We are a toy maker with our own moulding and assembly lines. We want a remote-controlled toy robot that drives, steps and fires suction darts, for school-age children to use indoors.
Our site has a moulding hall, toolroom, printing, welding and packing lines. Regular suppliers cover castings, pressings, turned parts, springs, rubber, powder metal, motors, electronics, textiles and packaging.

1. Volume: 100,000 a year.
2. Standing with its arms down, it is at most 370 mm high, 300 mm wide and 140 mm deep. With its battery it weighs at most 1.6 kg.
3. On smooth floors it drives both ways and turns, at 0.2 m/s or more. It also moves its legs in visible steps. It must not fall when it starts, stops or steps.
4. On command the right arm rises from hanging to level within 2 s and stays there with its motor off. The left arm is posed by hand over the same quarter turn. Forcing either arm must not damage it.
5. The right arm carries five suction darts and fires one at each command, within 1 s. A child reloads them without tools.
6. The eyes light up green and it plays sounds. It obeys our present 38 kHz infrared handset.
7. It runs from a four-cell pack of 4.8 V and 700 mAh, 58 by 52 by 15 mm, with a two-pole JST SM plug. The pack is taken out for charging. One charge gives 20 minutes of play.
8. The battery compartment opens only with a tool, and leaves no small part loose.
9. EN 71-1 applies: suction darts at least 57 mm long, and parts that stay on under a pull of 90 N and a twist of 0.34 N·m. We also want each dart to leave with less than 0.08 J.
10. No wires can be seen or reached from outside.

The designer's answer:

**What the brief loads**

I size the robot for 1.40 kg, which is 13.7 N on the floor. The worst cases are that weight on one foot, a hard start that tips the body backwards, the right arm held level, and a hand forcing a joint with 0.34 N·m. Most loads are small, so play, assembly and moulding settle more sizes than strength does.

**Stepping without balancing**

A true walker stands on one foot at a time. With the feet's centres 76 mm apart, a 1.4 kg body puts 1.4 × 9.81 × 0.038 = 0.52 N·m on the standing hip. That is four times what the arm drive has to give, and it needs balance sensing too. Stiff legs on wheels would be simple, but would not step.

I keep both feet on the floor and put a drive in each. The legs swing 10° each way on a common 6 mm hip pin. Driving one foot ahead of the other makes a step: with 122 mm from hip to ankle, the feet part by 2 × 122 × sin 10° = 42 mm. A link 18 mm ahead of hip and ankle forms a parallelogram in each leg and keeps the foot level.

A rocker in the pelvis takes a steel peg from each leg and makes them swing in opposition, so the body cannot pitch forward over both hips. The weight still tries to spread the legs. About 1.0 kg above the hips asks 1.0 × 9.81 × 0.122 × sin 10° = 0.21 N·m at full stride. Two springs of 15 N/mm, 8 mm either side of the pivot, give about 0.24 N·m back at the hips. That leaves 0.03 N·m for the legs' own weight and the springs' tolerance, so their rate must be settled from the parts' masses. The springs cannot back-drive the feet. A leaf switch worked by the rocker therefore tells the controller which leg leads, and it drives the feet level after each step.

**Foot drives and tipping**

Each foot has a 130-size motor lying across it and a 49:1 spur train (36/9 × 36/10 × 34/10). At 200 rpm the 24 mm tyres run at 0.25 m/s.

Starting at 0.5 m/s² takes 0.7 N, and rolling drag at 5% of the weight takes another 0.7 N. Together that is 0.008 N·m per axle. I rate each axle at 0.02 N·m, or 0.42 W. At 70% gear efficiency the motor gives 0.6 W of its 2 W.

The driven axle is 27 mm behind the shoulders' axis and 66 mm behind the free wheels. With the mass centre estimated straight below the shoulders' axis and 190 mm up, the front lifts at 9.81 × 27/190 = 1.4 m/s². The controller therefore ramps its speed over 0.5 s, and a skid under each heel lands after about 2° of rearing. Stopping tips it over the free wheels, 39 mm ahead, at 2.0 m/s², or about 1.0 with both arms level.

**An arm that stays up and can be forced**

The right arm is estimated at 170 g. Taken whole at 77 mm from the shoulder, it needs 0.13 N·m, and the drive is rated at 0.15. A spur train could let the arm sink once the motor is off, so the first stage is a worm. Its 4.8° lead holds as long as friction exceeds 0.08. Three spur stages follow, for 816:1 overall. At 72°/s the quarter turn takes 1.25 s.

A worm cannot be turned from the arm, so a forced arm would strip teeth. A nylon dog with 30° ramps sits between the last gear and the shaft, under a spring of 2.9 N/mm × 12.5 mm = 36 N. It slips at 0.18 to 0.27 N·m for friction of 0.1 to 0.2. Lugs on the arm, running in tracks of the shoulder ring, stop the arm itself.

At 0.27 N·m a ten-tooth pinion in the train carries 17 N on a 3 mm face. With module 0.5 and a form factor of 0.2, that is 57 MPa at the root, where acetal bears about 32 for long. That gear is oil-soaked sintered bronze, and so is its twin in the launcher. The others are acetal.

The left shoulder uses the same shaft, dog and spring against a fixed toothed plate, and clicks every 30°.

**Five barrels and one cam**

One barrel fed from a magazine would have to pass an 11 mm cup through the bore of a 4.5 mm shaft, and would need a motor to cock it. Five fixed barrels load from the front, and pushing a dart in cocks its spring. On a 9.7 mm radius, neighbouring darts stand 11.4 mm apart, so the cups clear by 0.4 mm.

A single-lobed cam lifts five latches in turn through 440:1. At 22 rpm, 72° takes 0.54 s. Each spring of 0.40 N/mm goes from 14 mm of compression to 3.1 mm and releases 0.037 J. Darts are 60 mm long. Their cups are moulded round two 2.8 mm necks, where 90 N gives 15 MPa in the ABS.

**Shells split where the pins run**

At 100,000 a year, injection moulds are the natural choice for the shells, in ABS. Legs and feet split into left and right halves because hip, link and ankle pins all run across the robot, so their bores are cored along the mould's opening. Front and back halves would need side cores or would cut every bore in two. Torso, arms and head split front and back. Only the shield brackets and the waist ring need side cores.

Walls are about 2 to 2.4 mm, and 3 mm in the legs, the longest levers. Faces have about 1° of draft, and most hidden openings where mould halves shut on each other lean 4°. The leg halves may shrink unequally, so they are located at the thigh, and their shin sockets are slotted 0.25 mm each way.

**The pack, the current and the leads**

Laid flat in the back, the pack takes 15 mm of the depth; on edge it would take 52. Its hatch slides 2.5 mm and is held by a captive M2.5 screw in a brass insert.

Arm and launcher run one at a time, and only while the feet stand. The peak is then both feet stalled plus the speaker: 2 × 1.35 + 0.3 = 3 A. Each motor has its own resettable fuse.

Foot leads run inside pelvis, hip, leg and ankle. The launcher's four leads lie in an open channel 2.6 mm wide along the shoulder shaft, so they are laid in before the ring and clutch slide over the shaft.

Motors, pins, clips, screws, switches, worms, speaker, lamps and pack are bought.

**Building and opening it**

Foot drives, feet, legs, launcher and arms are built as units. The legs close into the pelvis. The back shell then takes the switch, main board, legs, arms and neck, and the chest closes over them. Bands, collar and head follow, then the pack and hatch. Two of the six torso screws lie under the pack, so the torso only opens with the battery out.

**Check against the brief**

- Volume: suited to the moulded design; tooling is not costed.
- Size: met, 330 mm high, about 264 wide over the shields and 120 deep, against 370, 300 and 140.
- Mass: estimated at 1.40 kg against 1.6, but not shown until the parts are added up.
- Speed: met on smooth floors, 0.25 m/s against 0.2. Turning drags the free wheels sideways and is to be tested. Carpet is not covered.
- Stepping and staying upright: to be tested. The mass centre is an estimate, to be worked out from the parts' masses.
- Right arm: time met, 1.25 s against 2. Its switches stop it about 2° short of level, to spare the gears. That stays open: the upper stop and switching point must move on by 2°, unless the buyer agrees to 88°. Holding under vibration is to be tested.
- Left arm and forced arms: the left arm turns the full 90°; the clutches slip at 0.18 to 0.27 N·m, depending on grease; to be tested.
- Darts: 0.54 s a shot against 1, 60 mm long against 57, at most 0.037 J against 0.08; met. Reloading takes 5.6 N by hand, without tools.
- Eyes, sound and handset: provided for; infrared range through the smoked lens is to be tested.
- Twenty minutes: to be tested. It allows 2.1 A on average and driving takes about 1 A, but turns and stalls take more.
- Pack and compartment: the captive screw meets the compartment's need. A pack of the full 15 mm has only 0.1 mm to spare in depth, less than mouldings vary, so the hatch's 0.7 mm ribs must be lowered. The chosen pack is nickel-cadmium, which the EU bars from toys; a metal-hydride pack of the same size is needed there.
- Pull and twist: to be tested, above all on cemented trim and dart cups.
- Wires: all run inside. Whether they can be seen or reached at ankles and elbows in every pose is to be tested.

Some weak spots are unsolved. Most rib roots are sharp, and the loaded ones need radii before the moulds are cut. Narrow strips on the arms, brackets, fist, neck and hatch shut at only 0 to 1.4°, so those mould edges will wear first; they must lean more or become replaceable inserts. The robot does not sense obstacles.

design.py (build123d, millimetres) builds the pieces and their assembly, and ends with product, the parts list, where each made piece names the folder of its shop programs. Its other words: bodies: what moves as one, the first standing still; joins: how the copies of a body hold; joints: a tree, each at 0 in the pose drawn; stops: copies that meet at the end of a range; loops: pins that close a linkage; couples: gears, screws, belts and cables; followers: pushed along until they touch; rolls: how it runs on the floor; springs: their two ends; cables: drawn only; order: each copy with the way it comes from, and how far; show: about six seconds of the product at work; along: threaded on before the wire is fixed; bends: pressed aside as the other moves; yearly: how many are made in a year; spec: the ratings, loads, sizes and flows of such a product; drives: what moves each axis; tools: tool points with their payload. Part 1 of 4:

FILE: design.py
"""Infrared-controlled humanoid toy with a dart launcher. It faces -y; its own left is +x.

Shells are drawn at their height above the floor, legs and feet about their own seam, forearms about the elbow.
"""

import math
from bisect import bisect
from collections import namedtuple
from functools import cache
from itertools import accumulate

from build123d import *


# ---------------------------------------------------------------- main sizes
WALL = 2.4  # of the shells
LEG_WALL = 3  # the legs are the longest levers
THIN = 1.4  # of gear cases and ribs
SHELL_R, SMALL_R, CASE_R = WALL / 2, 1, THIN / 2  # inside corners of the large shells, of those with walls of 2, and of the gear cases
DRAFT = 1.0
SHUT_OFF = 4.0  # the lean of an edge along which the halves of a mould shut on each other
BOND = 0.06  # gap of a cemented face
PLAY = 0.15  # round trapped mouldings
ARC = "arc"  # marks the middle point of an arc in an outline

LEG_X = 38
HIP = (10, 159)  # y, z
ANKLE = (HIP[0], 37)  # plumb under the hip, so that both feet stay on the floor through a stride
ANKLE_DISC = (15, ANKLE[1])
SWING = 10  # degrees each way at hip and ankle
SHOULDER = (0, 261)
SHOULDER_RANGE = 90
ELBOW = (97, 244)  # x, z
SPLAY = 4  # degrees by which the forearms stand out
BEND = {1: 13, -1: 14}
ELBOW_RANGE = 45
SHIELD_AT = (96, 281)  # x, z of the middle of its rim
SHIELD_TILT = 43
SHIELD_PIVOT = (92.5, 259)

# ---------------------------------------------------------------- outer shapes
# Hull rows: height, from and to along the seam, depth from the seam, fullness (2 is an ellipse; toe and heel if two).
# Pillow rows: distance from the seam, then the box that the outline fills there.
CHEST_ROWS = [(222, -92, 92, 61, 2.6), (246, -90, 90, 63, 2.6), (256, -85, 85, 61.5, 2.6), (266, -80, 80, 58, 2.6), (275, -78, 78, 52.5, 2.6), (285, -78, 78, 41, 2.6), (295, -78, 78, 26, 2.6), (304, -78, 78, 11, 2.6)]
BACK_ROWS = [(222, -84, 84, 31, 3), (246, -84, 84, 35, 3), (268, -82, 82, 35, 3), (284, -80, 80, 32, 3), (295, -78, 78, 23, 2.8), (304, -78, 78, 12, 2.6)]
YOKE_SIDE = [(52, 228.5), (61, 228), (70, 237), (68.5, 261, ARC), (73.5, 289), (63, 300), (56, 294.5), (49, 292)]
YOKE_ARCH, DECK_Z, DECK_FRONT = 242, 285, 277  # in the middle: under the chest, under the collar, and its fall to the front
BELLY_ROWS = [(190, -33, 33, 31, 2.3), (204, -40.5, 40.5, 38.5, 2.3), (213, -46.5, 46.5, 43.5, 2.3), (223, -53, 53, 48, 2.3), (234, -58, 58, 51, 2.3), (254, -60, 60, 52, 2.3)]
LOIN_ROWS = [(h, a0, a1, d * 0.3 + 16, n) for h, a0, a1, d, n in BELLY_ROWS]
RIBCAGE = 4  # the upper belly stands so far out
ARCHES = [(204, 198.5, 38), (212.5, 201.5, 41), (222.5, 210, 48), (233, 220.5, 56)]  # height in the middle; height and x at the side
BANDS = {"lower": (1, 1.5), "upper": (2, 2.5)}  # the arch below it, thickness
BAND_PEGS = {("lower", -1): [(-18, 214.5), (18, 214.5)], ("upper", -1): [(-22, 224.5), (22, 224.5)], ("lower", 1): [(35, 209.3)], ("upper", 1): [(43, 218.5)]}  # x, z
CHEST_PLATE = [(2.4, 250.5), (2.4, 266), (30, 270.5, ARC), (51, 282), (57, 286), (59.5, 274), (62.5, 240.5), (57, 235.5), (30, 246.5, ARC)]
CHEST_KNOB = (53, 269)
VENT_X, VENT_PITCH, VENT_Z = 7.3, 3.9, 257
PACK_Y = 52  # face of the backpack
PACK_FACE = [(0, 208), (17, 208), (35, 224), (47, 238), (47, 264), (35, 282.5), (0, 282.5)]
PACK_BASE = [(0, 205.5), (20, 205.5), (38, 220), (52, 237), (52, 273), (38, 283.7), (0, 283.7)]
PACK_PLATE = [(-31.8, 243.5), (-39.7, 243.5), (-39.7, 268), (-31.8, 277)]
BACK_KNOBS = [(59, 263.5), (59, 246)]
SOUND_HOLES = [(x, z) for x in (37, 40.5) for z in (245, 248.5, 252)]
HATCH_CREASES = (240, 275)
COLLAR_CONE = [(268, 56, -53.5, 38), (304, 43, -42.5, 27)]  # height, half width, front, back
COLLAR_RIM = [(-58, 280.5), (-20, 295.5, ARC), (44, 300.5)]  # y, z
COLLAR_FLOOR = [(-58, 275), (-20, 289.5, ARC), (44, 293)]
COLLAR_RIBS = 10

FACE_ROWS = [(293.5, (0, 35.5), (6, 32.5), (11, 26), (12.5, 0)), (299, (0, 35.5), (7.5, 33.5), (18, 24.5), (18.7, 0)), (304, (0, 33.5), (8, 31.5), (18, 23), (18.6, 0)),
             (316, (0, 30.5), (8, 28.8), (15.3, 24), (17, 0)), (326.5, (0, 23), (8, 21.8), (14, 18), (15.7, 0)), (332, (0, 16), (7, 15), (11, 12), (12, 0))]
NAPE_Y = 18
CHIN_Z, CROWN_Z = 294.7, 330
MASK_EDGE = [(0, 305.5), (3, 303.5), (9.5, 301), (15, 304), (12.6, 315), (4, 314.3), (0, 312.5)]
LENS_EDGE = [(1.6, 309), (6.2, 304.2), (13.2, 305), (11.6, 312), (4.6, 311.8)]
BROW_EDGE = [(0, 313.1), (4, 314.9), (13, 315.6), (12.6, 317.6), (4, 317), (0, 315.6)]
NOSE_EDGE = [(0, 296.5), (5.5, 299), (2.6, 302.8), (0, 304.6)]
EYES = [(-9, 308), (9, 308)]
EAR, EAR_D, EAR_X = (0, 314.5), 23, 21

PELVIS_TOP = 197
PELVIS_ROWS = [(135, -20, 20, 6, 2.4), (140, -26, 26, 14, 2.5), (147, -31, 31, 21.5, 2.6), (158, -37, 37, 29, 2.6), (170, -42, 42, 34.5, 2.5), (181, -44, 44, 37.5, 2.3), (190, -44.5, 44.5, 38.5, 2.2), (200, -43.5, 43.5, 37.5, 2.2)]
SEAT_ROWS = [(h, a0, a1, min(d, d * 0.45 + 12), n) for h, a0, a1, d, n in PELVIS_ROWS]
PELVIS_EDGE = [(0, 138), (15, 140.5), (18.5, 156), (26.5, 175, ARC), (41, 187.5), (50, 190), (50, PELVIS_TOP), (0, PELVIS_TOP)]
WAIST_RING = (33.5, -33, 21)  # half width, front, back

THIGH_EDGE = [(0, 116), (-13, 112), (-22, 114), (-25.5, 124), (-26.5, 143), (-25, 162), (-17, 177), (0, 184), (16, 178), (24, 163), (26, 145), (24.5, 130), (16, 121)]
THIGH_OUTER = [(0, -26, 26, 112, 183), (9, -25.2, 25, 113, 181.5), (16, -22.8, 22.5, 117.5, 179), (21, -18, 18, 122, 175), (24, -11, 11.5, 128, 168)]
THIGH_INNER = [(0, -26, 26, 112, 183), (5, -25.5, 25.2, 113.5, 177.5), (9.5, -24.2, 23.6, 115.5, 172), (13, -21, 20.3, 118, 167.5)]
THIGH_BULGE = [(4, -23, 21, 115, 144), (11, -21, 19, 117, 141.5), (16, -16, 14, 120.5, 138.5), (19, -6, 5, 126, 134)]
BULGE_EDGE = [(0, 118), (-14, 117), (-20, 126), (-17, 138), (0, 140), (17, 139), (21, 131), (14, 122)]
HIP_PADS = [([(-11, 139, 4), (11, 139, 4), (11, 177, 9), (-11, 177, 9)], 24.8), ([(-5, 140, 3), (4, 140, 3), (4, 168, 3), (-5, 168, 3)], 27)]  # outline, how far out
THIGH_STEPS = (157, 164)
KNEE_EDGE = [(-19, 98), (-19, 128), (15, 128), (15, 98)]
KNEE_HALF = 14.5
KNEE_DISC, KNEE_DISC_D = (-4, 112), 19
KNEE_GUARD = [(-16, 118), (-28, 116), (-34, 109), (-31, 90), (-16, 89)]
SHIN_ROWS = [(22, -33, 44, 27.5, 2.6, 2.6), (42, -30, 41, 27.3, 2.6, 2.6), (60, -26.5, 34, 26.3, 2.5, 2.3), (85, -26, 26.5, 24.8, 2.6, 2.2), (110, -24.5, 18.5, 21.5, 2.7, 2.4)]
SHIN_TOP = 106
SHIN_HEM = [(-40, 50.5), (-14, 44, ARC), (8, 36), (22, 36), (34, 41), (50, 45)]
STRAP_EDGE = [(-40, 51.5), (-14, 45, ARC), (8, 36.8), (22, 38), (50, 49), (50, 57), (22, 46), (8, 46), (-14, 55.5, ARC), (-40, 63.5)]
EAR_IN, EAR_OUT, ANKLE_D = 24.6, 28.5, 25  # the shin's ears, and the straps' discs over them
FOOT_ROWS = [(0, -58, 51, 30.5, 2.15, 3), (12, -58.5, 51, 30.5, 2.15, 3), (19, -57.5, 50.5, 30, 2.15, 3), (28, -52, 49, 28.5, 2.1, 3)]
INSTEP_ROWS = [(10, -56, 47, 28, 2.15, 3), (20, -56, 46, 27.8, 2.15, 3), (28, -53.5, 42, 26, 2.15, 3), (34.5, -44.5, 37, 21.8, 2.2, 3), (39.2, -30.3, 32, 17.5, 2.3, 3), (46, -14, 26, 12, 2.5, 3)]
SOLE_Z, FOOT_TOP = 2.5, 44
FOOT_EDGE = [(-64, SOLE_Z), (56, SOLE_Z), (56, 25), (22, 19), (-6, 17), (-30, 19), (-64, 24)]
TOE_KNOB, TOE_KNOB_WAY = (15.5, -50, 26), (0.56, -0.72, 0.41)
TRIM_TILT, TRIM_T = 45, 1
TRIM_BROW = [(-20, -42), (-20, -24.5), (-9.9, -17.3, ARC), (9, -8), (9, -42)]  # its upper edge, as seen from TRIM_TILT aside of the vertical
TRIM_HEM = [(-31, 43), (-36.3, 35.5), (-33.5, 27, ARC), (-25, 23), (-10, 21.3), (-10, 43)]  # its lower edge, y and z
HEEL_SKID = [(42.5, 3.5), (44, 0.6), (46.5, 0.6), (47.5, 3.5)]  # meets the floor after 2 degrees of rearing

UPPER_ARM_EDGE = [(78.5, 235.5), (78.5, 284), (88, 285), (101, 280), (114, 261), (118.5, 238)]
UPPER_ARM_HALF = 22
UPPER_ARM_FACET = [(109, 19, 237), (118.5, 7, 238), (112.5, 21, 260)]  # three points of the slope at its outer corner
SHIELD_PROFILE = [(42.5, 0), (40.5, 9), (27.5, 19), (0, 22.5)]  # radius, height
ELBOW_EDGE = [(-11, -23), (-13.5, -16), (-13.5, 4), (-10, 7), (10, 7), (13.5, 4), (13.5, -16), (11, -23)]
ELBOW_FACE = [(-7, -22), (-9, -16), (-8, 0), (-6, 2), (6, 2), (8, 0), (9, -16), (7, -22)]
ELBOW_HALF = 20
DIMPLE_X, DIMPLE_ENDS, DIMPLE_D, DIMPLE_FLOOR = 11, (-11.5, -7.5), 3, -13.6  # the two ovals in the elbow's front
DIMPLE_WALL = 1.6  # behind them
FOREARM_TOP = -25  # deck of both forearms, below the elbow
FOREARM_ROWS = [(-91, -14.5, 14.5, 15.5, 2.3), (-82, -18, 18, 19.4, 2.3), (-72, -19.4, 19.4, 21, 2.3), (-50, -21.5, 21.5, 24, 2.3), (-10, -22.5, 22.5, 25.5, 2.3)]
WRIST_Z, CUFF_Z = -87, -75
FIST_EDGE = [(-11, -87.3), (-14.5, -100), (-9, -103.5), (-6.5, -109.5), (5, -109.5), (9.5, -104), (12, -102), (12, -87.3)]
FIST_HALF = 13
FIST_PINS, FIST_PLATE_Z, FIST_PLATE_PEGS = [(-8.8, -98.5), (7.6, -94.5)], WRIST_Z - 7.5, (-4.5, 4.5)
LAUNCHER_HALF = (25.5, 26.5)
LAUNCHER_END, NOSE_END, NOSE_D = -95, -105.5, 38
SPINES = [(11, -50, -26.5, 32.5), (6.5, -88, -38, 31), (8, -93.5, -74, 31.8)]  # half width, from, to, how far out
PANELS = [(8, -41.5, -34, 32.5), (4.5, -69, -51.5, 31), (4.8, -87, -81, 31.8)]

# ---------------------------------------------------------------- screws
Screw = namedtuple("Screw", "d length head high post well floor")
BIG, SMALL = Screw(2.6, 10, 4.9, 2.16, 5.6, 8.4, 3), Screw(2.3, 8, 4.4, 1.91, 4.8, 7.6, 2.6)
LID, SHORT = SMALL._replace(floor=1.6), SMALL._replace(length=6)  # in wells that have no spigot; through the slide switch's lugs
TORSO_SCREWS = [(-66, 286), (66, 286), (-52.3, 231), (52.3, 231)]
BAY_SCREWS, BAY_JOINT = [(21, 270), (-22, 237)], -20
PELVIS_SCREWS = [(-31, 192.2), (31, 192.2), (0, 170)]
HEAD_SCREW = (0, 315.3)
THIGH_SCREWS, SHIN_SCREWS = [(-17.5, 148), (18, 143)], [(10, 96), (-17.5, 96), (-17.5, 60), (24, 58)]
LEG_SCREWS = THIGH_SCREWS + SHIN_SCREWS
SHIN_FLOAT = 0.25  # the shin's spigots and screws have so much more room each way along the leg, whose halves shrink apart
FOOT_SCREWS = [(-50, 13.5), (44, 11)]
UPPER_ARM_SCREWS = [(87.5, 275.5), (103.7, 263)]
ELBOW_SCREW = (3.5, -14)
FOREARM_SCREWS = [(0, -39), (0, -78)]
LAUNCHER_SCREWS = [(-21.2, -67), (21.2, -67)]

# ---------------------------------------------------------------- inside
MODULE, ARM_MODULE = 0.5, 0.8
MOTOR_TEETH, PINION, WHEEL, FINAL, ARM_PINION, ARM_WHEEL = 9, 10, 36, 34, 16, 28
SHIFT = 0.3  # pinions have this shift, wheels its negative
FACE, STUB, LONG_STUB = 2.5, 3.5, 9  # width of a wheel and of the pinion under it
PIN_D = 2
PIN_SEAT, PIN_RUN, SHAFT_SEAT = 2.05, 2.12, 1.92  # the blind holes between which a pin is shut in, a wheel that runs on it, and one on a motor's knurled shaft
FOOT_PIN, ARM_PIN, LONG_PIN, GUN_PIN = (-2.6, 11.4), (-55.6, -31.6), (-59.6, -31.6), (-58.8, -34.8)  # from, to
WORM_D, WORM_AT, WORM_LENGTH, WORM_MESH = 6, 2, 12, 10.2  # pitch diameter; places along the motor's shaft
WORM_CENTRES = (WORM_D + MODULE * WHEEL) / 2 - SHIFT * MODULE
CAN, CAN_NOSE, CAN_TAIL, MOTOR_SHAFT = (20, 15, 25), 6.15, 10, 9.5  # 130 motor: can, front and rear boss, and how far its shaft stands out
MOTOR_TAGS, TAG_WAY = (1.8, 3, 23.2), 4.5  # how far they stand out of one flat, apart from its middle, and behind the face; half the width of their way
PINION_AT = 2.3
BRONZE_RUN = 2.1  # the bronze gear's reamed bore

AXLE, ROAD_D, ROAD_AT, ROAD_WIDTH = (27, 12), 24, 12.7, 5.3
FREE_AXLE, CASTOR_D, CASTOR_AT = (-39, 7), 14, 9
AXLE_D, AXLE_END_D, AXLE_COLLAR, FINAL_AT, FINAL_WIDTH = 2.5, 2, (3.6, 0.8), 0.3, 2.8
GEAR_SEAT, GEAR_BITE, WHEEL_BITE, JOURNAL = AXLE_D + 0.1, 0.06, 0.03, 3  # the bores are so much under the knurls
FOOT_CASE = [(-17.6, 5.1), (17, 5.1), (21, 1.2), (33, 1.2), (37.8, 7), (37.8, 17), (24, 28.9), (-17.6, 28.9)]
FOOT_COLUMNS = [(-19.1, 27.8), (23, 30.3)]
FOOT_LID, FOOT_CASE_HALF, FOOT_MOTOR_FACE = 10.8, 12.5, 4

CRANK, PEG_REACH = 18, 8  # the link's pins lie so far before hip and ankle, and the legs' pegs so far before the hip
HIP_PIN_D, HIP_PIN_LENGTH, ANKLE_PIN_D, LINK_HALF = 6, 100, 3, 1.8
HUB_D, HUB_STRETCH, HUB_IN, HUB_OUT, HUB_EARS = 28, 2, 12, 24.7, (19, 6, 2.4)  # ears: reach, half height, thickness
STUD_D, STUD_END_D, STUD_STEP, STUD_LENGTH = 5, 4, LEG_X - LINK_HALF - 0.2 - HUB_IN, LEG_X + LINK_HALF - HUB_IN
STUD_NECK, STUD_SEAT, STUD_PRESS = 5.5, 2.8, 0.05  # diameter under the head; length and interference of its two seats in the hub
STUD_PROFILE = [(-1, 7), (-0.75, 7.5), (0, 7.5), (0, STUD_NECK), (STUD_SEAT, STUD_NECK), (STUD_SEAT + 0.3, STUD_D), (STUD_STEP - 0.3, STUD_D), (STUD_STEP, STUD_END_D),
                (STUD_LENGTH - 0.4, STUD_END_D), (STUD_LENGTH, STUD_END_D - 0.8)]  # height, diameter
STUD_GROOVE = (16.7, 17.45, 4)  # from, to, diameter
HIP_WINDOW = (-2.6, 4.6, 5.9, 11.3)  # for the foot's leads, it passes their JST PH plug: y, and from and to how far under the hip
ROCKER_ARM, ROCKER_HALF, ROCKER_SPRING_X, ROCKER_SEAT, ROCKER_SHELF = 9.5, 2, 8, 165, 179
ROCKER_FLOAT, ROCKER_FINGER = 0.2, (7.2, -9)  # along its pivot, each way; x and z of what presses the stride switch
HIP_SWITCH, HIP_SWITCH_Y = (8, 167.5), -9
ROCKER_PIN_D, PIVOT_LENGTH, PEG_LENGTH, PEG_TIP = 4, 20, 40, 8  # its pivot, and the steel pegs of the legs, which end so far from the middle
TRUNK, TRUNK_PEGS = (17, 11, 221), [(-9, 215), (9, 215)]  # the pelvis's neck: half width, half depth, top

NECK_HALF, NECK_FLANGE = (6.5, 6), 9
EYE_BOARD_Y, BOARD_T = -19.6, 1.2
EYE_BOARD_EDGE = [(0, 301), (12, 301), (12, 314), (6, 323), (0, 323)]
HEAD_TABS = [(6, 9, 326, 330), (15, 19, 298, 300)]  # x, z; they locate the face on the back of the head
BAY = (31.5, 226, 280, 34.6)  # half width, bottom, top, floor
PACK, PACK_PLAY = (58, 14.8, 52), 0.6  # four IEC R6 cells with their straps, insulators and sleeve
HATCH_SCREW, HATCH_SLIDE = (37.5, 239), 2.5
CAPTIVE, INSERT, INSERT_Y = (2.5, 1.9, 5.7, 8.5), (3.5, 4), 48.7  # the hatch's screw: thread, waist, its length, whole length; diameter and length of the brass insert
PLUG_AT, PLUG = (-2.2, 272), (25, 7, 10)  # a mated JST SM pair, lying on its side with the latch up
NICHE, PIGTAIL_WINDOW = (-20.5, 16.2, 263.5, 277.3), (9.8, 15.8, 264.5, 273.5)  # x, z; the window passes a JST XH plug
SWITCH_AT, SWITCH_THROW, SWITCH_HOLES, SWITCH_Y = (-42.5, 250), 3, 15, 45
BOARD_Y, BOARD_Z = 22.5, 253  # back and middle of the main board
BOARD_EDGE = [(-15, -23), (12, -23), (12, -30), (28, -30), (28, 10), (14, 10), (14, 24), (-28, 24), (-28, -9), (-15, -9)]
BOARD_HOLES = [(-24, 20), (24, -19), (24, 6), (-24, -5)]
BOARD_REST = (2, 15)  # a peg behind the board takes the push on the upper sockets
SOCKETS = {"battery": (9, 20), "head": (-1.5, 20), "switch": (-15, 20), "arm": (-24, 7.5), "gun": (-17.5, 7.5), "right foot": (-10, -19), "left foot": (-2, -19), "speaker": (16.5, -19), "stride": (23, -25.5)}
EYE_SOCKET = (0, -3.5)
SPEAKER_AT, SPEAKER_D, SPEAKER_Y, SPEAKER_DEPTH, STRAP_SCREW_X = (0, 255), 29, -52, 8, 19.5

RING_D, RING_IN, RING_OUT, RING_EARS, RING_FACE = 38, 61.5, 75, (23, 10.5, 2.4), 2.6  # ears: reach, half height, thickness
RING_SCREWS = [(7.6, 13.2), (-7.6, 13.2), (7.6, -13.2), (-7.6, -13.2)]
JOURNAL_D, SHAFT_D, SHAFT_END, SHAFT_STEP, SHAFT_FLANGE, FLANGE_KEY = 12, 10, 30, 56.7, (77.2, 79.2, 8.5), 2  # the flange is higher by its key, and fits the arm one way only
SHAFT_CLIP = (7, 14, 0.9)  # DIN 6799 size 7: groove, outside, thickness; it passes between the arm's switches
WIRE_CHANNEL, KEYWAY, KEY_ROOT = 1.3, (-1.2, 2.4), 3.3  # half width; z, off the middle so that dog and cam fit one way only; radius at which the keys end
CLUTCH_X, CLUTCH_D, DOG_LENGTH, CLUTCH_SPRING, CAM_T, TOOTH, RAMP = 51, 15.5, 5.5, 9.5, 3, 0.6, 30
LOBE_R, LOBE_D = 12.8, 3.6
STOP_TRACK, STOP_LUG = (8.3, 12.4), 5  # radii; width
ARM_CASE_X, ARM_SPLIT, ARM_LID_X = -58.5, -38.45, -29.2
ARM_GEAR_WELL = [(-35, -12), (-32, -17.6), (11, -17.6), (14, -13), (14, 13), (11, 17.6), (-12, 17.6), (-22.5, 16), (-39.4, 5.5), (-39.4, -6)]
ARM_CASE = [(-40, -13), (-33.4, -29), (-20, -29), (-18.5, -35.3), (10.4, -35.3), (10.4, -19), (15.5, -14), (15.5, 22.8), (3, 22.8), (-12, 18.4), (-23, 16.6), (-40, 6)]
ARM_MOTOR_RIB, ARM_MOTOR_PLAY, ARM_MOTOR_STOPS = 1.1, 0.2, (-5.6, 5.6)  # thickness of the rib before the can; play at each end; heights of the ribs behind it, from its axis
ARM_COLUMNS = [(-42.5, -11), (18, 13), (18, -9)]
ARM_SWITCHES = [(10, -7.8), (-10, -7.8)]  # their screws; the leaves point up, on either side of the lobe
LEAF_TIP, SWITCH_BODY, SWITCH_PEG = 19.5, (4, 6.5, 5, 3.2), (5, 1.5)  # leaf switch, from its screw: body behind and ahead, its width and height; place and size of the peg that clocks it

TRUNNION_D, TRUNNION_END, ORING_AT, ORING_CORD, ORING_SEAT = 8, 17.8, 15.9, 2, 11.3
ELBOW_NOTCH = {-1: 8.5, 1: -0.7}  # the upper arm's wall ends so far above the elbow, in front and behind
LEDGE_RIB, LEDGE_END, LEDGE_Y, LEDGE_GAP = 1.2, 6.5, 10, 0.1  # the bent elbow's stop: its rib, end in the screw post, distance from the seam, play
WRIST_HALF = (9, 10)  # the elbow's stub in either forearm
BRACKET_TOP, BRACKET_IN, SHIELD_SCREWS = 10, 22.8, [(-24, 0), (24, 0)]

DARTS, DART_CIRCLE, DART_D, DART_TAIL, CUP_LENGTH, CUP_SOCKET = 5, 9.7, 4.5, -65.7, 15, 9
DART_LENGTH, TAIL_D, DART_CONE = 60, 2.8, 0.6  # EN 71-1 asks 57 at least of a dart with a suction cup; its thin tail; the slope of its shoulder
LATCH_Z, LATCH_T, LATCH_REST, LATCH_END, LATCH_SPRING = -87.2, 2.6, 0.8, 12.8, 5
CAM_BASE, CAM_LIFT, COUNT_R, COUNT_Z, CAM_GEAR_Z, CAM_PIN = 3.2, 1.3, 6, -60.5, -55.7, 2
SPINDLE_D, SPINDLE_FLAT = 3.6, 1.1
MAGAZINE_D, CHAMBER_D, CHAMBER_TOP, DART_SPRING, PLUNGER_Z, PLUNGER_T, PLUNGER_MOUTH = 41, 6.2, -61, 9, -73.7, 2.5, 3.9
MAGAZINE_POSTS = (17, (126, 270, 342))
GUIDE_X, GUIDE_Y, GUIDE_T = 7, 19.6, 1.2  # the launcher's ribs that centre the magazine
LUG_END, LUG_T, LUG_BEVEL = 23.5, 2, 1  # the muzzle's lug between those of the back
GUN_FLOOR, GUN_SPLIT, GUN_LID = -57.6, -42.5, -31
GUN_CASE = [(-15.2, -23.6), (4, -23.6), (21.9, -9), (21.9, 10), (12, 24.3), (-2, 24.3), (-15.2, 18)]
GUN_SWITCH = (-17.8, -5.2)
GUN_COLUMNS = [GUN_SWITCH, (14.6, -18.3)]

LEAD, LEAD_PITCH, BEND_RADIUS = 0.9, 1, 3.7
PLUG_Y = BOARD_Y - BOARD_T - 6  # where the leads leave the main board's sockets
ARM_NOTCH, GUN_WIRES, GUN_FLOOR_HOLE, PLUG_WINDOW = (9, 16.2, -17, -12.8), (4, -5), (8.3, -11.5), (10.6, 5.4)  # the launcher's windows pass its JST PH plug


# ---------------------------------------------------------------- sketching
def spot(axis, a, b, h):
    """The point at height h along an axis; a and b are the other two coordinates, in the order x, y, z."""
    return Vector(*{"x": (h, a, b), "y": (a, h, b), "z": (a, b, h)}[axis])


def both(half):
    """An outline that is symmetric about a = 0, from its half."""
    other = [(-p[0], *p[1:]) for p in half[::-1] if p[0]]
    nodes = list(half) + other
    straight = lambda k: not nodes[k][0] and len(nodes[k - 1]) < 3 and nodes[k - 1][1] == nodes[k][1]
    return [p for k, p in enumerate(nodes) if not straight(k)]


def rect(a0, a1, b0, b1, r=0):
    return [(a, b, r) if r else (a, b) for a, b in ((a0, b0), (a1, b0), (a1, b1), (a0, b1))]


def polar(r, degrees, at=(0, 0)):
    return at[0] + r * math.cos(math.radians(degrees)), at[1] + r * math.sin(math.radians(degrees))


def slot(p, q, d):
    way = math.degrees(math.atan2(q[1] - p[1], q[0] - p[0]))
    return [(*polar(d / 2, way + turn, end), *mark) for end, start in ((q, -90), (p, 90)) for turn, mark in ((start, ()), (start + 90, (ARC,)), (start + 180, ()))]


def outline(nodes, axis, h, inset=0.0):
    """The edges of a closed sketch, set in by inset. A node is a corner (a, b), a rounded one (a, b, r) or the middle of an arc (a, b, ARC)."""
    n, pts = len(nodes), [complex(*p[:2]) for p in nodes]
    mark = [p[2] if len(p) > 2 else 0 for p in nodes]
    hand = math.copysign(1, sum((pts[k - 1].conjugate() * pts[k]).imag for k in range(n)))
    unit = lambda v: v / abs(v)

    def heading(k, step):
        p, q, r = (pts[(k + i * step) % n] for i in range(3))
        if mark[k] == ARC:
            return unit((pts[(k + 1) % n] - pts[k]) * (pts[k] - pts[k - 1]) / (pts[(k + 1) % n] - pts[k - 1]))
        return step * unit((q - p) * (r - p) / (r - q) if mark[(k + step) % n] == ARC else q - p)

    ways = [(heading(k, -1), heading(k, 1)) for k in range(n)]
    moved = [p + inset * hand * 1j * (u + v) / max(1 + (u.conjugate() * v).real, 0.2) for p, (u, v) in zip(pts, ways)]
    path = []
    for p, m, (u, v) in zip(moved, mark, ways):
        if m and m != ARC:
            turn = math.atan2((v / u).imag, (v / u).real)
            r = max(m - inset * hand * math.copysign(1, turn), 0.3)
            reach = r * math.tan(abs(turn) / 2)
            path += [(p - u * reach, 0), (p + unit(v - u) * (r / math.cos(turn / 2) - r), ARC), (p + v * reach, 0)]
        else:
            path.append((p, m))
    at = lambda k: spot(axis, path[k % len(path)][0].real, path[k % len(path)][0].imag, h)
    return [Edge.make_three_point_arc(at(k), at(k + 1), at(k + 2)) if path[(k + 1) % len(path)][1] else Edge.make_line(at(k), at(k + 1)) for k in range(len(path)) if not path[k][1]]


def ruled(*sketches):
    """A ruled loft whose flat sides are true planes."""
    faces = [Face(Wire(sketches[0])), Face(Wire(sketches[-1]))]
    for low, high in zip(sketches, sketches[1:]):
        for e, f in zip(low, high):
            p, q, r, s = e @ 0, e @ 1, f @ 1, f @ 0
            flat = e.geom_type == GeomType.LINE and abs((q - p).cross(s - p).normalized().dot(r - p)) < 1e-8
            faces.append(Face(Wire.make_polygon([p, q, r, s])) if flat else Face.make_surface_from_curves(e, f))
    return Solid(Shell(faces))


def stack(axis, *levels):
    """A ruled loft through sketches (height, nodes, inset)."""
    return ruled(*(outline(nodes, axis, h, *inset) for h, nodes, *inset in levels))


def prism(nodes, axis, start, end, draft=DRAFT, inset=0.0, bevel=0.0):
    """An extrusion that narrows from start to end by its draft, and may end in a bevel."""
    if not draft and not bevel:
        return Solid.extrude(Face(Wire(outline(nodes, axis, start, inset))), spot(axis, 0, 0, end - start))
    lean = inset + (abs(end - start) - bevel) * math.tan(math.radians(draft))
    top = [(end - math.copysign(bevel, end - start), nodes, lean), (end, nodes, lean + bevel)] if bevel else [(end, nodes, lean)]
    return stack(axis, (start, nodes, inset), *top)


def brick(x0, x1, y0, y1, z0, z1):
    return Solid.make_box(abs(x1 - x0), abs(y1 - y0), abs(z1 - z0), Plane((min(x0, x1), min(y0, y1), min(z0, z1))))


def turned(axis, at, *steps):
    """A revolve through (height, diameter)."""
    ends = [(steps[0][0], 0), *steps, (steps[-1][0], 0)]
    side = (0, 1) if axis == "x" else (1, 0)
    section = Wire.make_polygon([spot(axis, at[0] + side[0] * d / 2, at[1] + side[1] * d / 2, h) for h, d in dict.fromkeys(ends)])
    return Solid.revolve(Face(section), 360, Axis(spot(axis, *at, 0), spot(axis, 0, 0, 1)))


def peg(axis, at, d, tip, root, draft=0.6):
    """A round post or cored hole, d across at its tip and wider at its root."""
    return turned(axis, at, (tip, d), (root, d + 2 * abs(root - tip) * math.tan(math.radians(draft))))


def bore(axis, at, d, start, end):
    return turned(axis, at, (start, d), (end, d))


def half_drum(at, d, x0, x1, side, reach=0.0):
    """Half of a round along x, moulded along y: its ends have draft."""
    return within(bore("x", at, d, x0 - 1, x1 + 1), prism(rect(x0, x1, at[1] - d, at[1] + d), "y", -side * reach, side * (d + abs(at[0]))))


def oval(half, front, back, z, inset=0.0):
    """Two half ellipses, widest at y = 0."""
    return Wire([Edge.make_ellipse(half - inset, abs(reach) - inset, Plane.XY.offset(z), start, start + 180) for reach, start in ((back, 0), (front, 180))])


def even(rows, count):
    """Rows at even steps, on curves that pass through the given ones and never overshoot them."""
    steps = [math.hypot(b[0] - a[0], max(abs(v - u) for u, v in zip(a[1:], b[1:]))) for a, b in zip(rows, rows[1:])]
    rates = [[(v - u) / h for u, v in zip(a, b)] for a, b, h in zip(rows, rows[1:], steps)]
    slopes = [rates[0], *([2 * p * q / (p + q) if p * q > 0 else 0 for p, q in zip(a, b)] for a, b in zip(rates, rates[1:])), rates[-1]]
    out = []
    for i in range(count):
        s, k = i * sum(steps) / (count - 1), 0
        while k < len(steps) - 1 and s > steps[k]:
            s, k = s - steps[k], k + 1
        t, h = s / steps[k], steps[k]
        out.append([(1 + 2 * t) * (1 - t) ** 2 * a + t * (1 - t) ** 2 * h * p + t * t * (3 - 2 * t) * b + t * t * (t - 1) * h * q for a, b, p, q in zip(rows[k], rows[k + 1], slopes[k], slopes[k + 1])])
    return out


def leaning(rows, k, i):
    a, b = rows[max(k - 1, 0)], rows[min(k + 1, len(rows) - 1)]
    return (b[i] - a[i]) / (b[0] - a[0])


def hull(rows, axis, side, wall=0.0):
    """Half of a smooth upright body, on one side of the seam across axis; wall sets it in, or out if negative."""
    rows, wires = even(rows, 8), []
    for k, (z, a0, a1, depth, *powers) in enumerate(rows):
        a0, a1, depth = (v + way * wall * math.hypot(1, leaning(rows, k, i)) for i, v, way in ((1, a0, 1), (2, a1, -1), (3, depth, -1)))
        depth, lean = max(depth, 1), 0.035 * depth
        turns = [j * math.pi / 200 for j in range(201)]
        full = lambda t: 2 / powers[-1 if t < math.pi / 2 else 0]
        rise = [math.sin(t) ** full(t) if 0 < j < 200 else 0 for j, t in enumerate(turns)]
        fine = [spot(axis, (a0 + a1) / 2 + ((a1 - a0) / 2 - lean * r) * math.copysign(abs(math.cos(t)) ** full(t), math.cos(t)), z, side * depth * r) for t, r in zip(turns, rise)]
        run = [0, *accumulate((b - a).length for a, b in zip(fine, fine[1:]))]
        cuts = [(bisect(run, s := run[-1] * j / 12) - 1, s) for j in range(1, 12)]
        points = [fine[0], *(fine[i] + (fine[i + 1] - fine[i]) * ((s - run[i]) / (run[i + 1] - run[i])) for i, s in cuts), fine[-1]]
        slant = 0.035 + max(0, 1 - 3 * depth / (a1 - a0))
        ways = [spot(axis, -slant, 0, way * side).normalized() * (run[-1] / 12) for way in (1, -1)]
        wires.append(Wire([Edge.make_spline(points, ways, parameters=list(range(13)), scale=False), Edge.make_line(fine[-1], fine[0])]))
    flank, seam = Solid.make_loft(wires).faces()[:2]
    return Solid(Shell([flank, Face(seam.outer_wire()), Face(wires[0]), Face(wires[-1])]))


def pillow(edge, rows, axis, side, wall=0.0):
    """A cushion that rises from the seam: one smooth outline in ever smaller boxes."""
    (a0, a1), (b0, b1) = ((min(v), max(v)) for v in zip(*edge))
    rows, wires = even(rows, 6), []
    for k, (h, p0, p1, q0, q1) in enumerate(rows):
        slope = math.atan(sum(abs(leaning(rows, k, i)) for i in range(1, 5)) / 4)
        h, w = h - wall * (1 if k == len(rows) - 1 else math.sin(slope) * (k > 0)), wall * math.cos(slope)
        points = [spot(axis, p0 + w + (a - a0) / (a1 - a0) * (p1 - p0 - 2 * w), q0 + w + (b - b0) / (b1 - b0) * (q1 - q0 - 2 * w), side * h) for a, b in edge]
        run = [0, *accumulate(math.dist(p, q) for p, q in zip(edge, edge[1:] + edge[:1]))]
        wires.append(Wire([Edge.make_spline(points, periodic=True, parameters=run)]))
    return Solid.make_loft(wires)


def one(shape):
    """The main solid of a boolean's result."""
    return max(shape.solids(), key=lambda s: s.volume)


def fused(first, *others):
    return one(first.fuse(*others)) if others else first


def within(shape, other):
    return one(shape.intersect(other))


def rounded(solid, axis, mouth, r):
    """With a fillet on every edge but those of its open face, which lies at that height."""
    return solid.fillet(r, [edge for edge in solid.edges() if abs((edge @ 0.5).dot(spot(axis, 0, 0, 1)) - mouth) > 1e-3])


def blended(solid, r, region):
    """With a fillet on the edges that lie wholly in the region."""
    return solid.fillet(r, [edge for edge in solid.edges() if all(region.is_inside(edge @ t) for t in (0, 0.5, 1))])


def tray(nodes, axis, start, end, inset=0.0):
    """The outside of a gear case or, set in, its room: open at the start, and rounded so that the wall stays even."""
    return rounded(prism(nodes, axis, start, end, 0.6, inset), axis, start, CASE_R if inset else CASE_R + THIN)


def notch(axis, start, end, a0, a1, b0, b1, across=0):
    """A way through a wall that stands along the pull. One pair of its sides opens toward the start, for the mould to shut along them."""
    depth = abs(end - start)
    wider = depth * (math.tan(math.radians(SHUT_OFF)) - math.tan(math.radians(DRAFT)))
    mouth = rect(a0, a1, b0 - wider, b1 + wider) if across else rect(a0 - wider, a1 + wider, b0, b1)
    return stack(axis, (start, mouth), (end, rect(a0, a1, b0, b1), depth * math.tan(math.radians(DRAFT))))


def pad(*solids):
    add(list(solids))


def pocket(*solids):
    add(list(solids), mode=Mode.SUBTRACT)


def mirrored(shape, plane=Plane.YZ):
    with BuildPart() as piece:
        add(shape)
        mirror(about=plane, mode=Mode.REPLACE)
    return piece.part


def lined(skin, room, *inside):
    """Starts a shell: the skin less its room, in which ribs and bosses stay standing."""
    pad(skin)
    pocket(room.cut(*inside) if inside else room)


def posts(axis, spots, side, screw=BIG, level=0):
    """Bosses of the half on that side, which take the screws' threads."""
    return [peg(axis, at, screw.post, level - side * (not level), side * 70) for at in spots]


def wells(axis, spots, side, screw=BIG, level=0):
    """Tubes of the half on that side, in which the screws' heads lie."""
    return [peg(axis, at, screw.well, level - side * (not level), side * 70) for at in spots]


def pilot(axis, at, screw, mouth, end):
    """A cored hole of 0.8 d for a thread-forming screw, with a lead-in."""
    way, d = math.copysign(1, end - mouth), 0.8 * screw.d
    return turned(axis, at, (mouth - way * 0.2, d + 0.7), (mouth + way * 0.3, d), (end, d - 0.021 * abs(end - mouth)))


def tap_posts(skin, axis, spots, side, screw=BIG, level=0):
    """A spigot on each post, and its pilot, cored down to the wall."""
    pad(*(turned(axis, at, (level + side * 0.5, screw.post - 1), (level - side * 0.7, screw.post - 1), (level - side, screw.post - 1.5)) for at in spots))
    far = lambda at: max(p.dot(spot(axis, 0, 0, side)) for p, _ in skin.find_intersection_points(Axis(spot(axis, *at, 0), spot(axis, 0, 0, side))))
    pocket(*(pilot(axis, at, screw, level - side, side * min(far(at) - 3.2, side * level + 16)) for at in spots))


def sink_wells(axis, spots, side, screw=BIG, level=0, spigot=True):
    """In each well: the socket for the post's spigot, the screw's hole and the room for its head."""
    socket = [(level - side, screw.post - 0.8), (level + side * 1.1, screw.post - 0.8), (level + side * 1.1, screw.d + 0.3)] if spigot else [(level - side * 0.5, screw.d + 0.3)]
    seat = level + side * screw.floor
    pocket(*(turned(axis, at, *socket, (seat, screw.d + 0.3), (seat, screw.head + 0.5), (seat + side * 80, screw.head + 2.2)) for at in spots))


def ribs(axis, nodes, start, side):
    """A rib that stands from start out to the wall on that side."""
    return prism(nodes, axis, side * start, side * 66, -0.6)


def can(grow=0.0, at=(0, 0)):
    """The section of a 130 motor, its flats to left and right."""
    r, flat = CAN[0] / 2 + grow, CAN[1] / 2 + grow
    rise = math.sqrt(r * r - flat * flat)
    return [(at[0] + a, at[1] + b, *m) for a, b, *m in ((flat, -rise), (flat, rise), (0, r, ARC), (-flat, rise), (-flat, -rise), (0, -r, ARC))]


def d_section(d, flat):
    """A round with one flat, toward +x."""
    rise = math.sqrt(d * d / 4 - flat * flat)
    return [(flat, -rise), (flat, rise), (-d / 2, 0, ARC)]


def bevelled_bore(d, start, end, lead=0.3):
    """A bore along z with a lead-in at its start."""
    way = math.copysign(1, end - start)
    return turned("z", (0, 0), (start - way * 0.1, d + 2 * lead + 0.2), (start + way * lead, d), (end, d))


def along(axis, at, h, way=1, turn=0):
    """A place whose z runs along an axis, and whose x is turned from the first of the other two."""
    return Plane(spot(axis, *at, h), spot(axis, *polar(1, turn), 0), spot(axis, 0, 0, way)).location


def switch_peg(frame):
    return peg("z", (SWITCH_PEG[0], 0), SWITCH_PEG[1] - 0.05, 2.2, -0.5).moved(frame)


def switch_seat(frame, depth):
    """The post of a leaf switch's screw, and a rib to the peg that keeps it from turning."""
    return fused(peg("z", (0, 0), SMALL.post, 0, -depth).moved(frame), prism(rect(0, SWITCH_PEG[0] + 1.2, -0.95, 0.95), "z", 0, -depth, -0.6).moved(frame), switch_peg(frame))


def ear_pocket(hand, inner, middle, ears, start, beyond, side):
    """Ribs round an ear: above and below it they take its torque, and on both faces, beyond those, they keep it in place. inner and middle: its x and z."""
    _, high, thick = ears
    rib = lambda x0, x1, z0, z1, more=0: ribs("y", rect(hand * (inner + x0), hand * (inner + x1), middle + z0, middle + z1), start + more, side)
    return [*(rib(-1.9, 16, way * (high + 0.1), way * (high + 1.7)) for way in (-1, 1)), rib(-1.7, -PLAY - 0.1, -high - 1, high + 1, beyond),
            *(rib(thick + PLAY, 16, way * high / 2 - 0.6, way * high / 2 + 0.6, beyond) for way in (-1, 1))]


def ears_of(ears, inner):
    reach, high, thick = ears
    return prism(rect(-reach, reach, -high, high, 1), "x", inner, inner + thick)


def teeth(count, z0, z1, module=MODULE):
    """A spur gear with involute flanks of 20 degrees and a tooth toward +x; each is thinned by 0.1 module for backlash."""
    shift = SHIFT if count < 20 else -SHIFT
    pitch, pressure = module * count / 2, math.radians(20)
    base, root, tip = pitch * math.cos(pressure), pitch + module * (shift - 1.25), pitch + module * (shift + (0.85 if count < 12 else 1))
    involute = lambda a: math.tan(a) - a
    half = lambda r: math.degrees((math.pi / 2 + 2 * shift * math.tan(pressure) - 0.1) / count + involute(pressure) - involute(math.acos(min(base / r, 1))))
    low = base if base > root + 0.1 else root
    flank = [(root, ())] * (low > root) + [(low, ()), ((low + tip) / 2, (ARC,)), (tip, ())]
    nodes = [(*polar(r, 360 * k / count + way * half(r)), *mark) for k in range(count) for way in (-1, 1) for r, mark in flank[::-way]]
    return prism(nodes, "z", z0, z1, 0)


def centres(a, b, module=MODULE):
    return module * (a + b) / 2


def meshed(at, turn, count, other, other_count):
    """The angle at which a gear at other meshes with the one at at."""
    line = math.degrees(math.atan2(other[1] - at[1], other[0] - at[0]))
    return line + 180 + (180 - (turn - line) * count) / other_count


# ---------------------------------------------------------------- where the gears stand
FOOT_GEAR_2 = polar(centres(PINION, FINAL), 153, AXLE)
FOOT_GEAR_1 = polar(centres(PINION, WHEEL), 180, FOOT_GEAR_2)
FOOT_MOTOR = polar(centres(MOTOR_TEETH, WHEEL), 180, FOOT_GEAR_1)
ARM_GEAR_3 = polar(centres(ARM_PINION, ARM_WHEEL, ARM_MODULE), 168)
ARM_GEAR_2 = polar(centres(PINION, WHEEL), 200, ARM_GEAR_3)
ARM_GEAR_1 = polar(centres(PINION, WHEEL), 275, ARM_GEAR_2)
ARM_MOTOR = (ARM_GEAR_1[0] + WORM_MESH, ARM_GEAR_1[1] - WORM_CENTRES)
GUN_GEAR_2 = polar(centres(PINION, FINAL), 14)

GUN_GEAR_1 = polar(centres(PINION, WHEEL), 114, GUN_GEAR_2)
GUN_MOTOR = (GUN_GEAR_1[0] - WORM_CENTRES, GUN_GEAR_1[1] - WORM_MESH)
BARRELS = [90 + 360 * k / DARTS for k in range(DARTS)]
POSTS = [polar(MAGAZINE_POSTS[0], a) for a in MAGAZINE_POSTS[1]]
LINK_TOP, LINK_FOOT, LEG_PEG = (HIP[0] - CRANK, HIP[1]), (ANKLE[0] - CRANK, ANKLE[1]), (HIP[0] - PEG_REACH, HIP[1])
PIVOT_END = HIP[0] - HIP_PIN_D / 2 - ROCKER_FLOAT  # the hip pin keeps the rocker and its pivot in
CAM_X = CLUTCH_X - DOG_LENGTH - CLUTCH_SPRING
ARM_SWITCH_X = CAM_T - 0.1 - CAM_X
BREECH_Z = LATCH_Z + LATCH_T + 0.1
MUZZLE_Z = LATCH_Z - 1.7
MUZZLE_SEAT = BREECH_Z - 2  # of its screws
ARM_SWITCH_FRAMES = [along("x", at, ARM_SWITCH_X, -1, 90) for at in ARM_SWITCHES]
GUN_SWITCH_FRAME, HIP_SWITCH_FRAME = along("z", GUN_SWITCH, GUN_FLOOR, -1), along("y", HIP_SWITCH, HIP_SWITCH_Y, 1, -90)


# ---------------------------------------------------------------- the skin
# side is -1 for a front or inner half and 1 for a back or outer one; wall gives the room inside.
def arch(k):
    """The k-th arch of the belly, from side to side."""
    middle, low, x = ARCHES[k]
    radius, reach = (x * x + (middle - low) ** 2) / (2 * (middle - low)), x * 1.2
    z = middle - radius + math.sqrt(radius**2 - reach**2)
    return [(-reach, z), (0, middle, ARC), (reach, z)]


def over_arch(k, top, side, wall):
    return prism([*arch(k), (80, arch(k)[0][1]), (80, top), (-80, top), (-80, arch(k)[0][1])], "y", -side, side * 66, 1.1, wall)


@cache
def belly(side, wall=0.0):
    return hull(BELLY_ROWS if side < 0 else LOIN_ROWS, "y", side, wall)


def yoke(side, wall=0.0):
    return hull(CHEST_ROWS if side < 0 else BACK_ROWS, "y", side, wall)


def yoke_outline(wall=0.0, fall=1.2):
    edge = lambda deck: [(0, YOKE_ARCH, ARC), *YOKE_SIDE, (0, deck, ARC), *((-x, *rest) for x, *rest in YOKE_SIDE[::-1])]
    return stack("y", (-68, edge(DECK_FRONT), wall + 4.5), (0, edge(DECK_Z), wall), (68, edge(DECK_Z), wall + fall))


@cache
def torso_skin(side, wall=0.0):
    parts = [within(yoke(side, wall), yoke_outline(wall)), within(belly(side, wall - RIBCAGE), over_arch(3, 252, side, wall)), within(belly(side, wall), over_arch(0, 244, side, wall))]
    if wall:
        parts = [rounded(part, "y", 0, SHELL_R) for part in parts]
    if side > 0:
        parts.append(rounded(backpack(wall), "y", 2 - wall, SHELL_R) if wall else backpack())
    return fused(*parts)


def backpack(wall=0.0):
    return stack("y", (2 - wall, both(PACK_BASE), wall - 0.4), (35, both(PACK_BASE), wall), (PACK_Y - wall, both(PACK_FACE), wall * 0.9))


def collar_cone(inset=0.0):
    return Solid.make_loft([oval(half, front, back, z, inset) for z, half, front, back in COLLAR_CONE], ruled=True)


def below(line, drop=0.0):
    return prism([*((y, z - drop, *m) for y, z, *m in line), (line[-1][0], 250), (line[0][0], 250)], "x", -70, 70, 0)


@cache
def head_skin(side, wall=0.0):
    sketches = []
    for z, *corners in FACE_ROWS:
        w = corners[-1][0]
        half = [(x, -y) for x, y in corners[:-1]] if side < 0 else [(w - 1, 8), (min(w - 3, 10.5), NAPE_Y - 3 * (z < CHIN_Z))][::-1]
        half.append((w, -side * wall))
        sketches.append(outline([*half, *((-x, y) for x, y in half[::-1] if x)], "z", z, wall))
    return within(ruled(*sketches), prism(rect(-30, 30, CHIN_Z, CROWN_Z), "y", -side, side * 40, DRAFT, wall))


def pelvis(side, wall=0.0):
    return hull(PELVIS_ROWS if side < 0 else SEAT_ROWS, "y", side, wall)


def pelvis_skin(side, wall=0.0):
    return within(pelvis(side, wall), prism(both(PELVIS_EDGE), "y", -side, side * 45, DRAFT, wall))


def thigh(side, wall=0.0):
    return pillow(THIGH_EDGE, THIGH_OUTER if side > 0 else THIGH_INNER, "x", side, wall)


@cache
def shin(side, wall=0.0):
    return hull(SHIN_ROWS, "x", side, wall)


def leg_skin(side, wall=0.0):
    hem = [(y, z - wall * 3, *m) for y, z, *m in SHIN_HEM]
    parts = [thigh(side, wall), prism(KNEE_EDGE, "x", 0, side * (KNEE_HALF - wall), 2, wall, 2),
             within(shin(side, wall), prism([*hem, (50, SHIN_TOP), (-40, SHIN_TOP)], "x", -side, side * 32, DRAFT, wall)),
             prism(KNEE_GUARD, "x", 0, side * (8.3 - wall), 3, wall, 1)]
    if side < 0:
        parts.append(pillow(BULGE_EDGE, THIGH_BULGE, "x", side, wall))
    return fused(*parts)


def instep(side, wall=0.0):
    return hull(INSTEP_ROWS, "x", side, wall)


@cache
def foot_skin(wall=0.0):
    sole = within(hull(FOOT_ROWS, "x", 1, wall), prism(FOOT_EDGE, "x", -1, 34, DRAFT, wall))
    return fused(rounded(sole, "x", 0, SHELL_R) if wall else sole, within(instep(1, wall), prism(rect(-70, 60, 10.5, FOOT_TOP), "x", -1, 34, DRAFT, wall)))


def upper_arm_skin(side, wall=0.0):
    a, b, c = (Vector(x, side * y, z) for x, y, z in UPPER_ARM_FACET)
    facet = Plane(a, z_dir=(b - a).cross(c - a) * -side).offset(-wall)
    return fused(one(prism(UPPER_ARM_EDGE, "y", 0, side * (UPPER_ARM_HALF - wall), 1.5, wall, 5 - wall).split(facet, Keep.BOTTOM)), half_drum(SHOULDER, 40 - 2 * wall, RING_OUT + 0.05 + wall * 0.9, 82 + wall, side))


def elbow_skin(side, wall=0.0):
    return stack("y", (0, ELBOW_EDGE, wall), (side * (11 - wall / 3), ELBOW_EDGE, wall + 0.3), (side * (ELBOW_HALF - wall), ELBOW_FACE, wall * 0.7))


def forearm(side, wall=0.0):
    return hull(FOREARM_ROWS, "y", side, wall)


def launcher_skin(side, wall=0.0):
    wide, deep = LAUNCHER_HALF
    edge = lambda half: both([(0, LAUNCHER_END), (half - 4.5, LAUNCHER_END), (half - 1.7, LAUNCHER_END + 3), (half, -70), (half, FOREARM_TOP - 5), (half - 4, FOREARM_TOP), (0, FOREARM_TOP)])
    spines = [stack("y", (side * 21, rect(-half - 5, half + 5, z0, z1), wall), (side * (y - wall), rect(-half, half, z0 + 1, z1 - 2.5), wall * 0.8)) for half, z0, z1, y in SPINES]
    if wall:
        spines = [rounded(spine, "y", side * 21, SMALL_R) for spine in spines]
    steps = [(LAUNCHER_END + 4, NOSE_D + 2), (-99, NOSE_D + 2), (-99.6, NOSE_D), (NOSE_END + wall * 0.8, NOSE_D - 1)]
    nose = within(turned("z", (0, 0), *((z, d - 2 * wall) for z, d in steps[:-1]), (NOSE_END - 1, NOSE_D - 1 - 2 * wall)), prism(rect(-30, 30, steps[-1][0], -80), "y", 0, side * 30))
    return fused(stack("y", (0, edge(wide), wall), (side * (11.5 - wall * 0.3), edge(wide), wall + 0.3), (side * (deep - wall), edge(18.5), wall * 0.7 + 1.2)), *spines, nose)


def dome(wall=0.0):
    (r0, h0), (r1, h1), (r2, h2), (_, h3) = SHIELD_PROFILE
    point = lambda r, h: Vector(r, 0, h)
    rim, brow, crown, top = point(r0 - wall, h0), point(r1 - wall, h1 - wall * 0.4), point(r2 - wall * 0.4, h2 - wall), point(0, h3 - wall)
    section = Wire([Edge.make_line(point(0, h0), rim), Edge.make_line(rim, brow), Edge.make_spline([brow, crown, top], [Vector(-0.7, 0, 0.7), Vector(-1, 0, 0)]), Edge.make_line(top, point(0, h0))])
    return Solid.revolve(Face(section), 360, Axis.Z)


def elbow_frame(hand, bend=0):
    return Pos(hand * ELBOW[0], 0, ELBOW[1]) * Rot(0, -hand * SPLAY, 0) * Rot(-bend, 0, 0)


SHIELD_FRAME = Pos(SHIELD_AT[0], 0, SHIELD_AT[1]) * Rot(0, SHIELD_TILT, 0)


# ---------------------------------------------------------------- head
def ear_drum(side, wall=0.0):
    return half_drum(EAR, EAR_D - 2 * wall, wall - EAR_X, EAR_X - wall, side)


def head_half(side, *inside, raised=()):
    rooms = [rounded(room, "y", 0, SMALL_R) if side > 0 else room for room in (head_skin(side, 2), ear_drum(side, 2))]
    lined(fused(head_skin(side), ear_drum(side), *raised), fused(*rooms), *inside)
    pocket(prism(rect(-NECK_HALF[0], NECK_HALF[0], CHIN_Z - 2, CHIN_Z + 3), "y", -side, side * (NECK_HALF[1] + PLAY), DRAFT, -0.25))


def make_head_front():
    with BuildPart() as piece:
        head_half(-1, *posts("y", [HEAD_SCREW], -1, SMALL, EYE_BOARD_Y), raised=[within(head_skin(-1, -0.8), prism(both(edge), "y", -20, -38, 0.7)) for edge in (BROW_EDGE, NOSE_EDGE)])
        pocket(prism(both(MASK_EDGE), "y", -21.5, -38, -2), pilot("y", HEAD_SCREW, SMALL, EYE_BOARD_Y, EYE_BOARD_Y - 6.2))
    return piece.part


def make_head_back():
    level = EYE_BOARD_Y + BOARD_T
    tabs = [prism(rect(hand * x0, hand * x1, z0, z1), "y", -2, 20, -0.6) for hand in (-1, 1) for x0, x1, z0, z1 in HEAD_TABS]
    with BuildPart() as piece:
        pad(stack("y", (5, rect(-12.6, 12.6, 327.3, 329.7)), (28, rect(-12.2, 12.2, 327.7, 329.3)), (31, rect(-8, 8, 327.8, 329.2))))  # peak of the helmet
        head_half(1, *wells("y", [HEAD_SCREW], 1, SMALL, level), *tabs)
        pad(peg("y", HEAD_SCREW, SMALL.well, level, 0), *(within(tab, head_skin(-1, 2.1)) for tab in tabs))
        for side, root in ((1, EAR_X - 1), (-1, EAR_X)):  # the ears' hubs are whole on this half, so that the face comes off without them
            pad(half_drum(EAR, 12.8, root, EAR_X + 1.8, side), half_drum(EAR, 12.8, -EAR_X - 1.8, -root, side))
        sink_wells("y", [HEAD_SCREW], 1, LID, level, spigot=False)
    return piece.part


def make_mask():
    """One closed, smoked lens with a facet over each eye: the lamps glow through it, and it passes infrared light to the receiver."""
    edge = both(MASK_EDGE)
    with BuildPart() as piece:
        pad(within(head_skin(-1, 2.1), prism(edge, "y", -21.8, -38, DRAFT, -1)), within(head_skin(-1, 1.1), prism(edge, "y", -21.8, -38, DRAFT, PLAY)))
        pad(*(within(head_skin(-1, 0.5), prism([(hand * x, z) for x, z in LENS_EDGE], "y", -22.5, -38, 3)) for hand in (-1, 1)))
        pocket(head_skin(-1, 3.3))
        pad(*(peg("y", (x, 313.3), 1.8, EYE_BOARD_Y - 0.05, -27.5) for x in (-5.5, 5.5)), *(peg("y", (x, 303), 1.8, EYE_BOARD_Y - 0.05, -29.6) for x in (-6, 6)))  # legs that stand on the eye board
        pocket(peg("y", HEAD_SCREW, SMALL.post + 0.3, -20, -38))
    return piece.part


def make_ear():
    with BuildPart() as piece:
        pad(turned("z", (0, 0), (0, EAR_D), (0.8, EAR_D - 0.1), (3.2, EAR_D - 5)))
        pocket(turned("z", (0, 0), (-1, 12.9), (2, 12.9), (3.4, 15)))
    return piece.part


def make_neck():
    """A channel, open at the back for the head's wires; its flanges lie in the head and under the torso's deck."""
    half, deep = NECK_HALF
    low, seat, high = DECK_Z - WALL - 0.8, DECK_Z + 0.3, CHIN_Z + 2.25
    edge = [(0, low - 2), (NECK_FLANGE, low - 2), (NECK_FLANGE, low), (half, low), (half, seat), (NECK_FLANGE, seat), (NECK_FLANGE, CHIN_Z - 0.1), (half, CHIN_Z - 0.1), (half, high), (NECK_FLANGE, high), (NECK_FLANGE, high + 2), (0, high + 2)]
    with BuildPart() as piece:
        pad(prism(both(edge), "y", deep, -deep, 0.6))
        pocket(prism(rect(2 - half, half - 2, low - 5, high + 5), "y", deep + 1, 2 - deep))
    return piece.part


def make_collar():
    neck = (NECK_FLANGE + PLAY, NECK_HALF[1] + PLAY)
    spokes = [within(prism(rect(22, 50, -0.9, 0.9), "z", 272, 296, 0.6).rotate(Axis.Z, 360 * k / COLLAR_RIBS), below(COLLAR_FLOOR, -0.8)) for k in range(COLLAR_RIBS) if k not in (2, 3)]  # none behind the nape
    with BuildPart() as piece:
        pad(within(collar_cone(), below(COLLAR_RIM)))
        pocket(within(collar_cone(2), below(COLLAR_FLOOR, 1.7)))
        pocket(Solid.make_loft([oval(39.5, -44, 24.5, 278), oval(42.5, -45.5, 26, 304)], ruled=True).cut(below(COLLAR_FLOOR), *spokes))
        pocket(prism(rect(-neck[0], neck[0], -neck[1], neck[1]), "z", 288, 296, -1))
        pocket(yoke_outline(-BOND, 0))  # the back slides out from under it
    return piece.part


# ---------------------------------------------------------------- torso
def torso_ribs(side):
    """Pockets that key the shoulder rings by their ears, and posts that hold the pelvis's neck."""
    holders = [rib for hand in (-1, 1) for rib in ear_pocket(hand, RING_IN, SHOULDER[1], RING_EARS, 16.6, 3.2, side)]
    cross = lambda at, reach, up: [(at[0] + a, at[1] + b) for a, b in both([(0.6, -reach), (0.6, -0.6), (reach, -0.6), (reach, 0.6), (0.6, 0.6), (0.6, up)])]
    tips = [prism(cross(at, 2.3, 2.3), "y", side * (TRUNK[1] + 1), side * (TRUNK[1] - 3), 0.6) for at in TRUNK_PEGS]
    return holders + [fused(ribs("y", cross(at, 3.1, 13), TRUNK[1] + 0.1, side), tip) for at, tip in zip(TRUNK_PEGS, tips)]


def torso_openings(side):
    rings = [bore("x", SHOULDER, RING_D + 0.5, hand * (RING_IN + 2.5), hand * 80) for hand in (-1, 1)]
    waist = Solid.extrude(Face(oval(*WAIST_RING, 192, -0.4)), (0, 0, 18))
    neck = prism(rect(-NECK_HALF[0], NECK_HALF[0], DECK_Z - 5, DECK_Z + 3), "y", -side, side * (NECK_HALF[1] + PLAY), DRAFT, -0.25)
    holes = [peg("y", (hand * x, z), 2.6, side * 8, side * 60) for name in BANDS for x, z in BAND_PEGS[name, side] for hand in ((-1, 1) if side > 0 else (1,))]
    pocket(*rings, waist, neck, *holes)


def knob(at, side, low, top, d):
    return turned("y", at, (side * low, d + 1.6), (side * (top - 0.6), d), (side * top, d - 1.2))


def dimple(at, side, top, d):
    return turned("y", at, (side * (top - 1.2), d - 1), (side * (top + 1), d + 0.8))
